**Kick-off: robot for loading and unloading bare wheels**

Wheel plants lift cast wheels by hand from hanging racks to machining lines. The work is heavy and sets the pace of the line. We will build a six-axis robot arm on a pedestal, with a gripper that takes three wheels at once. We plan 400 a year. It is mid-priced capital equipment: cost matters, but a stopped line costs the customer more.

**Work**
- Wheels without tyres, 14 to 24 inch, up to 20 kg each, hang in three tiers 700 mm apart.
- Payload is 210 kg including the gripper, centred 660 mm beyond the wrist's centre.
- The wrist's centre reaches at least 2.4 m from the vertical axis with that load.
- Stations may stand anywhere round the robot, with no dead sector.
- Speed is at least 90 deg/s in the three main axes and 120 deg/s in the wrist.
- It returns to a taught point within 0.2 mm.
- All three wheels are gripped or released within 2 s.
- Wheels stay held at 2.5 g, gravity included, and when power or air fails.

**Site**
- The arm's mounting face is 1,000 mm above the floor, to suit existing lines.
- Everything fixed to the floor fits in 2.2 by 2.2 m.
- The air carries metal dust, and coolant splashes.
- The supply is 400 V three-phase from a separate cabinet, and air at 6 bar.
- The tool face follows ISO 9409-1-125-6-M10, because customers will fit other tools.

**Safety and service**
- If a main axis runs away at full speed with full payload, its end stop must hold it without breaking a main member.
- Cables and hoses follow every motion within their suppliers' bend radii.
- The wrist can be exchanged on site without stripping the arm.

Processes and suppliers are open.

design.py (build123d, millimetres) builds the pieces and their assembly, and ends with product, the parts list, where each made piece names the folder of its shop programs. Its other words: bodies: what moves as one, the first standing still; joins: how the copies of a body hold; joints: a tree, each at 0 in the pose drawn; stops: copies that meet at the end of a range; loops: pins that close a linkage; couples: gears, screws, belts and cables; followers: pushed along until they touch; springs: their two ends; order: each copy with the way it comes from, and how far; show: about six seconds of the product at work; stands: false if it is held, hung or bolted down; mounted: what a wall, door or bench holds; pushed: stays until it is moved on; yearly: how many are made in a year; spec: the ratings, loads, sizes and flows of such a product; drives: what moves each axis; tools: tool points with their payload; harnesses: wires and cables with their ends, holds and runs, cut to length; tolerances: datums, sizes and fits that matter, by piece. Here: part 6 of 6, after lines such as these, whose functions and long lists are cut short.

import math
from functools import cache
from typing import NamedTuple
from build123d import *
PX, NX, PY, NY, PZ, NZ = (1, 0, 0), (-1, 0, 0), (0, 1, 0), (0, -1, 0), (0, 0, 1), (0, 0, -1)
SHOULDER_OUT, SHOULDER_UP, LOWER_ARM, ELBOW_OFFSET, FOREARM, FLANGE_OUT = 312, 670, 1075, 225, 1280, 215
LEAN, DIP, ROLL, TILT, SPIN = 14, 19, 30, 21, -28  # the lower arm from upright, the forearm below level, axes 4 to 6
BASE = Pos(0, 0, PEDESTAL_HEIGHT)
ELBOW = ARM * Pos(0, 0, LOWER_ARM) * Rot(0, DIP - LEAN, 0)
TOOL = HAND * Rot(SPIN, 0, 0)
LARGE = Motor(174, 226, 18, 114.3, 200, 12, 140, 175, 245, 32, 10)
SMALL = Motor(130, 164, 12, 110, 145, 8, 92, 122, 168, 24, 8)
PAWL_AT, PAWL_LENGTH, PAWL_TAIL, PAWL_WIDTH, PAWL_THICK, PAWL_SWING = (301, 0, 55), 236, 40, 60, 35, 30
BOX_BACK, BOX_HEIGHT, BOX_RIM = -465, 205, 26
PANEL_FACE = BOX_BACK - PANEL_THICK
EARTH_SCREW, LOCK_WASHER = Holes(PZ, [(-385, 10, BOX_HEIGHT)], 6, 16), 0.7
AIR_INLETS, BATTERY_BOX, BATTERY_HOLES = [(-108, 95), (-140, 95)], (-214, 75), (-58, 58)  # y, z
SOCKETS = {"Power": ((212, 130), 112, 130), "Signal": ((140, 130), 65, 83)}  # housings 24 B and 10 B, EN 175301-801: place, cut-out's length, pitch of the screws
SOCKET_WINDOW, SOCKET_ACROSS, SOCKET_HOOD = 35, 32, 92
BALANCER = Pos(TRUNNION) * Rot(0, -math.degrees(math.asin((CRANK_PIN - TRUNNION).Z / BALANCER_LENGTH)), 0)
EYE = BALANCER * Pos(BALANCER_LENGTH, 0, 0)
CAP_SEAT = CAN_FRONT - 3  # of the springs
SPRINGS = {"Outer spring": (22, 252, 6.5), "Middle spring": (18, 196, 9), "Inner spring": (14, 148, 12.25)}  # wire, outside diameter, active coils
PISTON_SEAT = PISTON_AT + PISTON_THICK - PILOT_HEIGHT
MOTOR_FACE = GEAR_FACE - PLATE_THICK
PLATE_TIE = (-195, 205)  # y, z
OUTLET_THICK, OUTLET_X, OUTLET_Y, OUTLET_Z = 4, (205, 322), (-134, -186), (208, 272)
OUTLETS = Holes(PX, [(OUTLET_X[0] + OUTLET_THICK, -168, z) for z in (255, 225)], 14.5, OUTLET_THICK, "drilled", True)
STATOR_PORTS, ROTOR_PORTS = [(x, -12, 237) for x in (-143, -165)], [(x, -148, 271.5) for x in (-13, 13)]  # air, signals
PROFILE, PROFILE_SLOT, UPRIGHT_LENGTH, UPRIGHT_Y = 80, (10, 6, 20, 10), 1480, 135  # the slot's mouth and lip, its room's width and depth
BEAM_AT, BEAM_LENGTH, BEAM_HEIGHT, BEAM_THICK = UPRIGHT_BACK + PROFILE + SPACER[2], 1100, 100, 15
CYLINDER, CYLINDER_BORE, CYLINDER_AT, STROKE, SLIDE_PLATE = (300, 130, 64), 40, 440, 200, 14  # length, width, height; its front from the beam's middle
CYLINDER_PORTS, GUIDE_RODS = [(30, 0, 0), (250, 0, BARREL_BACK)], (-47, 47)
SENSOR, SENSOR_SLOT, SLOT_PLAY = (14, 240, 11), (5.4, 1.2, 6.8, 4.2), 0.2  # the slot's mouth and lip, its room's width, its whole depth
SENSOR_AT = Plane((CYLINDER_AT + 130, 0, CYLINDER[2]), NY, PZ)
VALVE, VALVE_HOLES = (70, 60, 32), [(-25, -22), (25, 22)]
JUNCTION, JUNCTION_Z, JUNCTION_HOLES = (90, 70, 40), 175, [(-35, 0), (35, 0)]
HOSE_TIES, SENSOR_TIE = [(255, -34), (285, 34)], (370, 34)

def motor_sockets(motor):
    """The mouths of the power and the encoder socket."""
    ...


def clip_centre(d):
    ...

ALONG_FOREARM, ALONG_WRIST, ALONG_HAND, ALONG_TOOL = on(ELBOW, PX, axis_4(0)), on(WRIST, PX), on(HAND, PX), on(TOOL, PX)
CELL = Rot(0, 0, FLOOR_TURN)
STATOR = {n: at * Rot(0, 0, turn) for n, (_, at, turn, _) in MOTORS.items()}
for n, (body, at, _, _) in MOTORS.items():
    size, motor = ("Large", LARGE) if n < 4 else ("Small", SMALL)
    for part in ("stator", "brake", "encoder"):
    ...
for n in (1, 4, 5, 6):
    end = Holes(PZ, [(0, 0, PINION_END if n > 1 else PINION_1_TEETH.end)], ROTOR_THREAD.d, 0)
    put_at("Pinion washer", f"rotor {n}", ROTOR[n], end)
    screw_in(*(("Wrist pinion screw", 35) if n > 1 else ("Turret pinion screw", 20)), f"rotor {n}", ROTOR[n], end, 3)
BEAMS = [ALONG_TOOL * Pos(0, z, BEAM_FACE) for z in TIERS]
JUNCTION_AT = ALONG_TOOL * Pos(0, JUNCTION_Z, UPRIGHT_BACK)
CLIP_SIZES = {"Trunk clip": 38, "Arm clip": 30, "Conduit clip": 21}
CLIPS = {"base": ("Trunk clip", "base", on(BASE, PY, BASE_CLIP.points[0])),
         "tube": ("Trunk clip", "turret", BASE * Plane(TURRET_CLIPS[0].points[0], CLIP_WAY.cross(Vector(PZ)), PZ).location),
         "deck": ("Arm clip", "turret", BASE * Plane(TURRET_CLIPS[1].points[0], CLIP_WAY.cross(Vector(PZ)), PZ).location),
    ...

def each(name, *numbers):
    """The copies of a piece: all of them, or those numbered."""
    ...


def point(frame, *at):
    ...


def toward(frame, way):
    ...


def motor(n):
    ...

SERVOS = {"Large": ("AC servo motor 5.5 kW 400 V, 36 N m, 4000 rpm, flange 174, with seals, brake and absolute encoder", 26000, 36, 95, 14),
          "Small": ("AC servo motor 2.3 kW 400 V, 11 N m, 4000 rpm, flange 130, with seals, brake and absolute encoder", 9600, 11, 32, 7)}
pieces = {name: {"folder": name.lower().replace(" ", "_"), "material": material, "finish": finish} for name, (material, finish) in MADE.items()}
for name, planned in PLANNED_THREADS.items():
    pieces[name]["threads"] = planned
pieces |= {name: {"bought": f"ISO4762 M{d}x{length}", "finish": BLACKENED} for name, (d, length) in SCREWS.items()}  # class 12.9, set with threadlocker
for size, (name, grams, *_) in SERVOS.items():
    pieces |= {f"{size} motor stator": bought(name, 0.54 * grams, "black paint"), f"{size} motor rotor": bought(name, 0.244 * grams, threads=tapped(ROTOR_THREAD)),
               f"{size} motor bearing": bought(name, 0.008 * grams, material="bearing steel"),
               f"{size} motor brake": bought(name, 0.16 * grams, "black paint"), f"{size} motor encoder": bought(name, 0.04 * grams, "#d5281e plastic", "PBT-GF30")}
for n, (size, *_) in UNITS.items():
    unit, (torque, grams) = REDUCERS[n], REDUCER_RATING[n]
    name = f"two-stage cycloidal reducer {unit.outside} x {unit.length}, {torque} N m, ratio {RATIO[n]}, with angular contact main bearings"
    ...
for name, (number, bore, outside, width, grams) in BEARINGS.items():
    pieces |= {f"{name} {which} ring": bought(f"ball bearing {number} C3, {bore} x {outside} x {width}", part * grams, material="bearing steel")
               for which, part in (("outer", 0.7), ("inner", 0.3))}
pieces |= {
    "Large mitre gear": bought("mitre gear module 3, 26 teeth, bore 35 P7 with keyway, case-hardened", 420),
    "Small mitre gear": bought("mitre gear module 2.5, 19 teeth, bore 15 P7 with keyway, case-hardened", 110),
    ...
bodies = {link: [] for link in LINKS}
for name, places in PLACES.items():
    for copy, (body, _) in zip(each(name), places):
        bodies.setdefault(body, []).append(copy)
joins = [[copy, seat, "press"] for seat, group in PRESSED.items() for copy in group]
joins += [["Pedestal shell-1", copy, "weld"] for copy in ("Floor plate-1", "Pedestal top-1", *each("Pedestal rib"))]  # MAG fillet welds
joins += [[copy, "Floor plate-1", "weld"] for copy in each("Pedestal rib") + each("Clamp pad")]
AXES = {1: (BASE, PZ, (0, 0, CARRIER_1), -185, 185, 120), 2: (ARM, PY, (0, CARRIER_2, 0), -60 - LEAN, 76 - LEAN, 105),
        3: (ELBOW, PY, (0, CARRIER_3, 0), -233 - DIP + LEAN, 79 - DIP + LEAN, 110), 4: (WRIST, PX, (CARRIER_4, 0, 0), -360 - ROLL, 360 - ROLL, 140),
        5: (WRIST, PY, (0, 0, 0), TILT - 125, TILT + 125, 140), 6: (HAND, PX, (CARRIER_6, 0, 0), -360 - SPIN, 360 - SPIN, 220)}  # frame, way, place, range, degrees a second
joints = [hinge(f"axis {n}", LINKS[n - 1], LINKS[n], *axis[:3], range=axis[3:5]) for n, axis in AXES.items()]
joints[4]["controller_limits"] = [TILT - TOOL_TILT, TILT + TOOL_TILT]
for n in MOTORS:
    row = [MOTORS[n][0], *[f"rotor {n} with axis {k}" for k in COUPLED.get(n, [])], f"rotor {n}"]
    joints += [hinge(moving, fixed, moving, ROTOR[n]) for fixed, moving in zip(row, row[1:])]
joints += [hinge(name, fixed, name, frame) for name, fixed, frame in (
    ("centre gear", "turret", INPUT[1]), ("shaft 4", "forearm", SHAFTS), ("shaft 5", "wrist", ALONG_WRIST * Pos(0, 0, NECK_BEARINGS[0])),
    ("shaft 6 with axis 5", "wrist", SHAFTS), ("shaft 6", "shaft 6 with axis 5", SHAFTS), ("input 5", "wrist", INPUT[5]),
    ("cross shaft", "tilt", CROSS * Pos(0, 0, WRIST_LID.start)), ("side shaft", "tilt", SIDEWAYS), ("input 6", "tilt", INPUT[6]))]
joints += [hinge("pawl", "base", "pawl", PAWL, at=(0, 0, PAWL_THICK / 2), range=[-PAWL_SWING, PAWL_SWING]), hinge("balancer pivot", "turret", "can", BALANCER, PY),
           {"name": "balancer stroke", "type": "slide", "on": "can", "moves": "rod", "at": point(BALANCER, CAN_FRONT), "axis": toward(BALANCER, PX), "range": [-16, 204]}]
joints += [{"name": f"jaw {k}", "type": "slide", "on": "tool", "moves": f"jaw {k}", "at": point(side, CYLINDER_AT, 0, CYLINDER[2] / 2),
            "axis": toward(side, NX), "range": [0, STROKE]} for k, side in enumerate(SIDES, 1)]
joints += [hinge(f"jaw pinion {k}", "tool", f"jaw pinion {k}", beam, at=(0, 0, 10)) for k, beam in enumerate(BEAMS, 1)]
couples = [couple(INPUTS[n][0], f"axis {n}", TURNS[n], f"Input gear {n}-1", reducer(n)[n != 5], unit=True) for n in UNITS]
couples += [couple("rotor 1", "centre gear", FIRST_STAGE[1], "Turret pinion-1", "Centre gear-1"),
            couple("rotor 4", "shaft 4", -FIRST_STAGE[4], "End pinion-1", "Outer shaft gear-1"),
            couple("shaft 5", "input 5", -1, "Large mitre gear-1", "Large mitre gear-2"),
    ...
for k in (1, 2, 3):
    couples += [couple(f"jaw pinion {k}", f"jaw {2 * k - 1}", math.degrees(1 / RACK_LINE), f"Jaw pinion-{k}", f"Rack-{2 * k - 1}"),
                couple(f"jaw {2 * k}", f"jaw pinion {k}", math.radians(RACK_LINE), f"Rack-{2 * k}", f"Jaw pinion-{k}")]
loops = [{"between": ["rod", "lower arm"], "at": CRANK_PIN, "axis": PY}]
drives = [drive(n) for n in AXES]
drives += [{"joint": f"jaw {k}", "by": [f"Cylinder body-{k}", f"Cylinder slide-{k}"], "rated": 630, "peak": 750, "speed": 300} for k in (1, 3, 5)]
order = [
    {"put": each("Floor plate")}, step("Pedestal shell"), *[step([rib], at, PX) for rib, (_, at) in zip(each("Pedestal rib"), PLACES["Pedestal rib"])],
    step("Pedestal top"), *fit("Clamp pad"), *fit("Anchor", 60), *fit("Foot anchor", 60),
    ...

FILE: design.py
# The controller stands in its own cabinet; its two cables end at the base's sockets.
#   400 V three-phase from its six amplifiers: power socket, one screened cable to each motor (U, V, W, earth), earthed at both ends.
#     Motors 1 to 3 have 4 mm2 and 40 A contacts: they draw 15 A to hold the full load at its worst reach, 14 A r.m.s. in the hardest cycle, and one alone
#     16 A at rated torque. Motors 4 to 6 draw 7 A at theirs. The amplifiers trip on overcurrent.
#   90 V DC from its brake outputs, 0.4 A each: a screened pair in the same cables. Springs apply the brakes.
#   5 V, 0.6 A, and a serial pair for each encoder: signal socket, encoder board, one screened cable to each motor.
#   6 V from the battery box: through the board's diode to all encoders, which keep their counts.
#   24 V, 0.5 A, from its tool outputs: signal socket, outlet at the elbow, swivel, junction block, three valves. Air at 6 bar takes the same way.
#     A wheel counts as held when the valve reports pressure and the jaw sensor the size of its rim.
#     Without current a valve's spring closes the jaws, and its check valve keeps them closed. The second air inlet purges the connector box at 0.1 bar.
#   Earth: a lead of its own to the base casting, and a core to each motor's frame.
#   The stop buttons on cabinet and pendant open two contactors ahead of the amplifiers, and cut the brake supply.
def encoder_nets(n):
    return ["+5V", "0V", f"SD{n}", f"XSD{n}", "+6V", "SCREEN"]


POLES = {"Power": 33 + len(AXES), "Signal": 42}  # the power set's 33 poles, and the six earth terminals on its frame
SIGNAL_NETS = ["+5V", "0V", "+5V", "0V", *[net for n in AXES for net in encoder_nets(n)[2:4]], "SCREEN", "SCREEN"]
TOOL_NETS = ["+24V", "COMMON", *[f"{what}{k}" for what in ("OPEN", "PRESSURE", "JAW") for k in (1, 2, 3)], "SCREEN"]
COLOURS = ["brown", "white", "green", "yellow", "grey", "pink", "blue", "red", "black", "violet", "orange", "white"]


def end(copy, by, frame, at, out, leaves=None, **more):
    return {"on": copy, "by": by, "at": point(frame, at), "out": toward(frame, out), **more, **({"exit": leaves} if leaves else {})}


def clip(name):
    piece, _, at = CLIPS[name]
    k = [n for n in CLIPS if CLIPS[n][0] == piece].index(name) + 1
    return {"by": f"{piece}-{k}", "at": point(at, clip_centre(CLIP_SIZES[piece])), "along": toward(at, PY)}


def breakout(frame, at, along):
    return {"at": point(frame, at), "along": toward(frame, along)}


def through(frame, *spots):
    return [point(frame, spot) for spot in spots]


def line(name, a, b, via, kind, d, **holds):
    """One ready-made cable or hose."""
    return {"name": name, "ends": {"a": a, "b": b}, "holds": holds, "runs": [["a", *via, "b"]], "cables": [{"kind": kind, "d": d, "from": "a", "to": "b"}]}


def motor_ends(n):
    stator, _, _, encoder, *_ = motor(n)
    power, signal = motor_sockets(LARGE if n < 4 else SMALL)
    leaves = {1: NZ, 2: NZ, **dict.fromkeys((3, 5, 6), toward(ELBOW, NZ))}.get(n)
    return {f"M{n}": end(stator, "M23 6" if n < 4 else "M17 6", STATOR[n], power, PX, leaves, keyed="length and label"),
            f"E{n}": end(encoder, "M12 8", STATOR[n], signal, PX, None if n == 3 else leaves, keyed="length and label"),
            f"J{n}": {"board": "Encoder board-1", "ref": f"J{n}", "keyed": "label"}}


def motor_cables(n):
    """At the base: phases of motors 1 to 3 on the 40 A poles 1 to 9, those of 4 to 6 on 10 to 18, brakes on 19 to 30, and each earth on a terminal
    of its own on the frame. At the motor, a 5 + PE insert: U 1, V 2, W 6, brake 4 and 5, and the earth on the leading contact."""
    amps = SERVOS["Large" if n < 4 else "Small"][4]
    cores = [(f"U{n}", 3 * n - 2, 1, "black", amps), (f"V{n}", 3 * n - 1, 2, "brown", amps), (f"W{n}", 3 * n, 6, "grey", amps), ("PE", f"PE{n}", "PE", "green-yellow", 0),
             (f"BRAKE{n}", 17 + 2 * n, 4, "red", 0.4), ("BRAKE0", 18 + 2 * n, 5, "blue", 0.4)]
    return [{"kind": f"6x{4 if n < 4 else 1.5} screened robot cable", "d": 12.5 if n < 4 else 9.5, "from": "power", "to": f"M{n}",
             "cores": [[net, str(pole), str(pin), colour, load] for net, pole, pin, colour, load in cores]},
            {"kind": "6x0.25 screened robot cable", "from": f"J{n}", "to": f"E{n}",
             "cores": [[net, str(k), str(k), COLOURS[k - 1], 0.1] for k, net in enumerate(encoder_nets(n), 1)]}]


def panel_socket(kind):
    return end(f"{kind} hood-1", f"heavy-duty {POLES[kind]}", BASE, (PANEL_FACE + 14, *SOCKETS[kind][0]), PX, drawn=f"{kind} socket-1", keyed="size")


def outlet(k, by, way):
    return end(f"Tool outlet-{k}", by, ELBOW, Vector(OUTLETS.points[k - 1]) + Vector(way) * (18 if way == PX else OUTLET_THICK + 12), way)


def junction(by, at, out):
    return end("Junction block-1", by, JUNCTION_AT, at, out, keyed="length and label")


def swivel(part, frame, ports):
    return {f"{part} {what}": end(f"Swivel {part}-1", by, frame, at, NY) for what, by, at in zip(("air", "signal"), ("fitting", "M12 12"), ports)}


def tool_lines(a, b):
    return [{"kind": "PU hose 8x5", "d": 8, "from": f"{a} air", "to": f"{b} air"},
            {"kind": "12x0.14 screened robot cable", "from": f"{a} signal", "to": f"{b} signal",
             "cores": [[net, str(k), str(k), COLOURS[k - 1], 0.5] for k, net in enumerate(TOOL_NETS, 1)]}]


HARNESSES = [
    {"name": "Arm", "after": "Clip screw-1",
     "ends": {"power": panel_socket("Power"), "signal": panel_socket("Signal"), "J7": {"board": "Encoder board-1", "ref": "J7"},
              "air in": end("Air inlet-1", "fitting", BASE, (BOX_BACK + 12, *AIR_INLETS[0]), PX), "air out": outlet(1, "fitting", NX), "tool": outlet(2, "M12 12", NX),
              **{name: plug for n in AXES for name, plug in motor_ends(n).items()}},
     "holds": {**{name: clip(name) for name, (piece, _, _) in CLIPS.items() if piece != "Conduit clip" or name == "top edge"},
               "plate": {"tie": "Motor plate-1", **breakout(ELBOW, (MOTOR_FACE - 7.6, *PLATE_TIE), PZ)}, "top post": {"tie": "Hood post-1", **breakout(ELBOW, (-160, 53, 381.5), NX)},
               "outlets": breakout(ELBOW, (62, -168, 262), (1, 0, -0.45)),
               "fan": breakout(BASE, (-240, 93, 73), PX), "turret": breakout(BASE, (114, 152, 422), (0.6, 0.8, -0.35)), "hood": breakout(ELBOW, (-185, -60, -50), PZ)},
     "runs": [{"via": ["power", 270, "fan"], "cover": "ties"}, ["signal", 240, "fan"], {"via": ["signal", 165, "J7"], "cover": "twisted"}, ["air in", 330, "fan"],
              *[[f"J{n}", 265, "fan"] for n in AXES],
              # the trunk lies in one flat turn on the base's cover, which winds up and opens with axis 1, and rises through the guard tube
              {"via": ["fan", 70, "base", 1380, *through(BASE, (-60, 125, 55), (80, 160, 35), (185, 40, 32), (140, -120, 32), (0, -175, 32), (-110, -110, 32), (-75, -25, 45),
                                                         (0, 0, 150), (0, 0, 350), (25, 35, 420)), "tube", 66, "turret"], "cover": "braid"},
              {"via": ["turret", 120, "deck", 880, *through(BASE, (260, 330, 400), (400, 400, 520), (460, 400, 750), (470, 370, 930)), "arm low", 405, "arm high",
                       980, *through(ELBOW, (40, 385, -100), (150, 400, 70), (400, 370, 130), (510, 250, 130)), "nose",
                       570, *through(ELBOW, (280, 120, 50), (230, 60, -60), (120, 0, -150)), "belly", 240, "hood"], "cover": "braid"},
              {"via": ["hood", 330, *through(ELBOW, (-165, -110, 20), (-110, -185, 120)), "plate",
                       405, *through(ELBOW, (-100, -165, 315), (-102, -115, 372), (-104, -10, 388)), "top post"], "cover": "sleeve"},
              {"via": ["top post", 390, *through(ELBOW, (-222, 66, 420), (-220, 45, 480), (-165, -5, 475)), "top edge",
                       300, *through(ELBOW, (-15, -85, 415), (5, -155, 340)), "outlets"], "cover": "grey conduit 17"},
              ["outlets", 140, "air out"], ["outlets", 105, "tool"],
              *[["turret", length, *through(BASE, (70, 240, 400), (-60, 190, 372), (-140, 60, 385), (-140, -60, 400)), plug] for plug, length in (("M1", 690), ("E1", 750))],
              *[["turret", length, *through(BASE, (70, 240, 400), (-20, 170, 362), (30, 65, 376), (105, 0, 385), (150, -110, 440)), plug] for plug, length in (("M2", 820), ("E2", 860))],
              ["belly", 290, "M3"], ["hood", 295, *through(ELBOW, (-205, -95, 20), (-225, -175, 5)), "E3"],
              *[["hood", length, plug] for plug, length in {"M4": 255, "M5": 385, "M6": 250, "E4": 275, "E5": 385, "E6": 245}.items()]],
     "wires": [[net, f"J7.{k}", f"signal.{k}", f"AWG24 {COLOURS[k % 8]}", 0.3] for k, net in enumerate(SIGNAL_NETS, 1)],
     "cables": [*[cable for n in AXES for cable in motor_cables(n)], {"kind": "PU hose 8x5", "d": 8, "from": "air in", "to": "air out"},
                {"kind": "12x0.14 screened robot cable", "from": "signal", "to": "tool", "cores": [[net, str(20 + k), str(k), COLOURS[k - 1], 0.5] for k, net in enumerate(TOOL_NETS, 1)]}]},
    {"name": "Battery", "after": "Board screw-1", "runs": [{"via": ["box", 200, "J8"], "cover": "twisted"}],
     "ends": {"box": end("Battery box-1", "lead", BASE, (PANEL_FACE, *BATTERY_BOX), PX, row=PZ, pitch=3), "J8": {"board": "Encoder board-1", "ref": "J8"}},
     "wires": [["CELLS", "box.1", "J8.1", "AWG24 red", 0.05], ["0V", "box.2", "J8.2", "AWG24 black", 0.05]]},
    {"name": "Dress pack", "cables": tool_lines("outlet", "stator"),
     "ends": {"outlet air": outlet(1, "fitting", PX), "outlet signal": outlet(2, "M12 12", PX), **swivel("stator", ALONG_HAND, STATOR_PORTS)},
     "holds": {"rear": breakout(ELBOW, (350, -168, 256), (1, 0, 0.4)), "front": breakout(ALONG_HAND, (-155, -130, 236), PY),
               **{name: clip(name) for name in ("rear post", "front post", "side post", "tail")}},
     "runs": [["outlet air", 130, "rear"], ["outlet signal", 93, "rear"], ["front", 125, "stator air"], ["front", 79, "stator signal"],
              # the loop under the wrist winds round the neck, a full turn of axis 4 each way, at any tilt of axis 5
              {"via": ["rear", 365, *through(ELBOW, (410, -145, 320), (460, -65, 395)), "rear post", 400, "front post", 252, point(ELBOW, 995, 120, 345), "side post",
                       1450, *through(ELBOW, (1050, 160, 60), (1130, 100, -110), (1300, -20, -140)), "tail", 49, "front"], "cover": "grey conduit 17"}]},
    {"name": "Gripper feed", "cables": tool_lines("rotor", "block"),
     "ends": {**swivel("rotor", ALONG_TOOL, ROTOR_PORTS),
              "block air": junction("fitting", (-16, 14, JUNCTION[2]), PZ), "block signal": junction("M12 12", (-16, -14, JUNCTION[2]), PZ)},
     "holds": {"rear": breakout(ALONG_TOOL, (0, -260, 272), NY), "front": breakout(TOOL, (440, -130, 170), PY), "upright": clip("upright")},
     "runs": [["rotor air", 120, "rear"], ["rotor signal", 74, "rear"], ["front", 170, "block air"], ["front", 145, "block signal"],
              {"via": ["rear", 445, *through(ALONG_TOOL, (-50, -360, 270), (-150, -345, 268)), "upright", 425, point(TOOL, 420, -210, 60), "front"], "cover": "grey conduit 17"}]}]

for k, (beam, lengths) in enumerate(zip(BEAMS, ((1060, 985), (240, 190), (570, 530))), 1):
    valve, back, up = f"Valve-{k}", -BEAM_THICK - VALVE[2], 1 if k == 3 else -1
    for s, by, kind, d in ((-1, "fitting", "orange PU hose 6x4", 6), (1, "M8 6", "5x0.25 grey screened sensor cable", 5)):
        HARNESSES.append(line(f"Valve {k} {'air' if s < 0 else 'coil'}", junction(by, (s * (32 if k == 1 else 11), up * JUNCTION[1] / 2, 20), (0, up, 0)),
                              end(valve, by, beam, (11 * s, 0, back), NZ), [lengths[s > 0]], kind, d))
    HARNESSES[-1]["cables"][0]["cores"] = [[net, str(pin), str(pin), colour, 0.05] for pin, (net, colour) in
                                           enumerate(zip(("+24V", f"PRESSURE{k}", "COMMON", f"OPEN{k}", f"JAW{k}"), ("brown", "white", "blue", "black", "grey")), 1)]
    HARNESSES.append(line(f"Jaw sensor {k}", end(valve, "M8 3", beam, (VALVE[0] / 2, 0, back + 12), PX), end(f"Jaw sensor-{k}", "M8 3", beam * SENSOR_AT.location, (-SENSOR[0] / 2, -80, 6), NX),
                          [335, point(beam, UPRIGHT_Y, 52, -45), "tie", 265, *through(beam, (440, 90, -15), (485, 112, 35))], "3x0.25 grey screened sensor cable", 4.5,
                          tie={"tie": f"Beam-{k}", **breakout(beam, (*SENSOR_TIE, -BEAM_THICK - 2.5), PX)}))
    HARNESSES[-1]["cables"][0]["cores"] = [[net, pin, pin, colour, 0.03] for net, pin, colour in (("+24V", "1", "brown"), ("COMMON", "3", "blue"), (f"JAW{k}", "4", "black"))]  # IEC 60947-5-2
    for j, s in ((2 * k - 1, 1), (2 * k, -1)):
        for (port, _, level), v, colour, (tie_u, tie_v), (before, after) in zip(CYLINDER_PORTS, (-1, 1), ("blue", "orange"), HOSE_TIES, ((275, 265), (305, 465))):
            HARNESSES.append(line(f"Cylinder {j} {colour}", end(valve, "fitting", beam, (12 * s, v * VALVE[1] / 2, back + 12), (0, v, 0)),
                                  end(f"Cylinder body-{j}", "fitting", beam, (s * (CYLINDER_AT + port), 0, level), NZ),
                                  [before, point(beam, s * UPRIGHT_Y, 60 * v, -35), "tie", after, point(beam, s * (CYLINDER_AT + port - 45), 10 * v, -55)],
                                  f"{colour} PU hose 6x4", 6, tie={"tie": f"Beam-{k}", **breakout(beam, (s * tie_u, tie_v, -BEAM_THICK - 3.2), PX)}))


# the supply comes over the floor and the kerb, from the cabinet and the air main
def on_floor(x, y, d, out):
    return {"by": "open", "at": point(CELL, x, y, d / 2 + 1), "out": toward(CELL, out)}


HARNESSES.append({"name": "Earth", "holds": {"mouth": breakout(BASE, (BOX_BACK, 10, BOX_HEIGHT + 11), NX)},
                  "runs": [["screw", 70, "mouth"], {"via": ["mouth", 1610, (-700, -40, 950), point(CELL, -690, -260, 260), "cabinet"], "cover": "grey conduit 12"}],
                  "wires": [["PE", "screw.1", "cabinet.1", "6 mm2 green-yellow"]],
                  "ends": {"screw": end("Earth screw-1", "ring M6", BASE, EARTH_SCREW.points[0], NX, row=PZ), "cabinet": on_floor(-765, -640, 17, PY)}})
for k, (socket, kind, d, length) in enumerate((("Power", "black screened motor cable", 28, 1520), ("Signal", "black screened signal cable", 17, 1580)), 1):
    y, z = SOCKETS[socket][0]
    HARNESSES.append(line(f"Cabinet {k}", end(f"{socket} socket-1", f"heavy-duty {POLES[socket]}", BASE, (PANEL_FACE - SOCKET_HOOD, y, z), NX, drawn=f"{socket} hood-1"),
                          on_floor(-690 - 40 * k, 620, d, NY), [length, (-780, y + 20, 900), point(CELL, -720 - 30 * k, y + 40, 280)], kind, d))
for k, (y, z) in enumerate(AIR_INLETS, 1):
    HARNESSES.append(line(f"Air main {k}", end(f"Air inlet-{k}", "fitting", BASE, (PANEL_FACE - 18, y, z), NX),
                          on_floor(-750 + 15 * k, -640, 8, PY), [1470, (-740, y, 950), point(CELL, -715, y - 230, 260)], "blue PU hose 8x5", 8))


def jaws(travel):
    return {f"jaw {k}": travel for k in (1, 3, 5)}


def pose(*angles):
    return {f"axis {n}": a for n, a in zip(AXES, angles)}


# What the wrist may carry, and the load that the controller is set to: the gripper with three wheels of 20 kg. Centres are from the wrist's centre
PAYLOAD, PAYLOAD_AT = 210, 660
WRIST_RATING = {"newton_metres": {"axis 4": 1360, "axis 5": 1360, "axis 6": 735}, "kg_m2": {"axis 4": 147, "axis 5": 147, "axis 6": 82}}
TOOL_DATA = {"empty": {"kg": 108, "centre_mm": 460, "kg_m2": {"axis 4": 52, "axis 5": 52, "axis 6": 42}},
             "with three wheels": {"kg": 168, "centre_mm": 550, "kg_m2": {"axis 4": 106, "axis 5": 106, "axis 6": 66}}}

product = {
    "name": "Six-axis wheel handling robot",
    "yearly": 400,
    "pieces": pieces, "bodies": bodies, "joins": joins, "joints": joints, "couples": couples, "loops": loops, "drives": drives, "order": order, "harnesses": HARNESSES,
    "springs": [{"copy": f"{name}-1", "from": ["rod", point(EYE, PISTON_SEAT)], "to": ["can", point(BALANCER, CAP_SEAT)]} for name in SPRINGS],
    "stops": [{"joint": f"jaw {k}", "at": at, "between": [f"Cylinder slide-{k}", f"Cylinder body-{k}"]} for k in range(1, 7) for at in (0, STROKE)]
    + [{"joint": "pawl", "at": s * PAWL_SWING, "between": ["Stop pawl-1", "Base-1"]} for s in (-1, 1)],
    "followers": [{"joint": "pawl", "between": ["Stop pawl-1", "Turret-1"], "pushed": True}],
    "tools": [{"on": "Tool flange-1", "at": point(TOOL, FLANGE_OUT), "payload_kg": PAYLOAD, "allowed": WRIST_RATING, "gripper": TOOL_DATA}],  # the payload includes the gripper
    "tolerances": {"together": [["Motor plate", "Elbow housing"], ["Wrist nose", "Tilt housing"]]},
    "stands": False, "mounted": ["Floor plate-1", *each("Anchor"), *each("Foot anchor")],
    "spec": {"grams": 1090000 + 780000 + 108000,
             "mates": [["Tool flange-1", "PCD 125"]],
             "loads": [{"on": "Tool flange-1", "newtons": round(9.81 * PAYLOAD), "way": NZ, "at": point(TOOL, PAYLOAD_AT)}],  # the payload, at the wrist's rated moment
             "work": [{"drive": "jaw 1", "by": "fluid", "out": "jaw 2", "travel": STROKE, "newtons": 545, "rated": 630}]},
    "show": [{"move": pose(0, 12, -16, 0, 4, 0), "seconds": 0.8}, {"move": jaws(130), "seconds": 0.5},
             {"move": pose(0, -14, 6, 0, 8, 0), "seconds": 0.8},
             {"move": pose(-95, -5, 0, 15, 50, -15), "seconds": 1.2},
             {"move": pose(-95, 28, -8, -ROLL, 72, -90 - SPIN), "seconds": 1}, {"move": jaws(0), "seconds": 0.5},
             {"move": pose(0, 0, 0, 0, 0, 0), "seconds": 1.5}]}
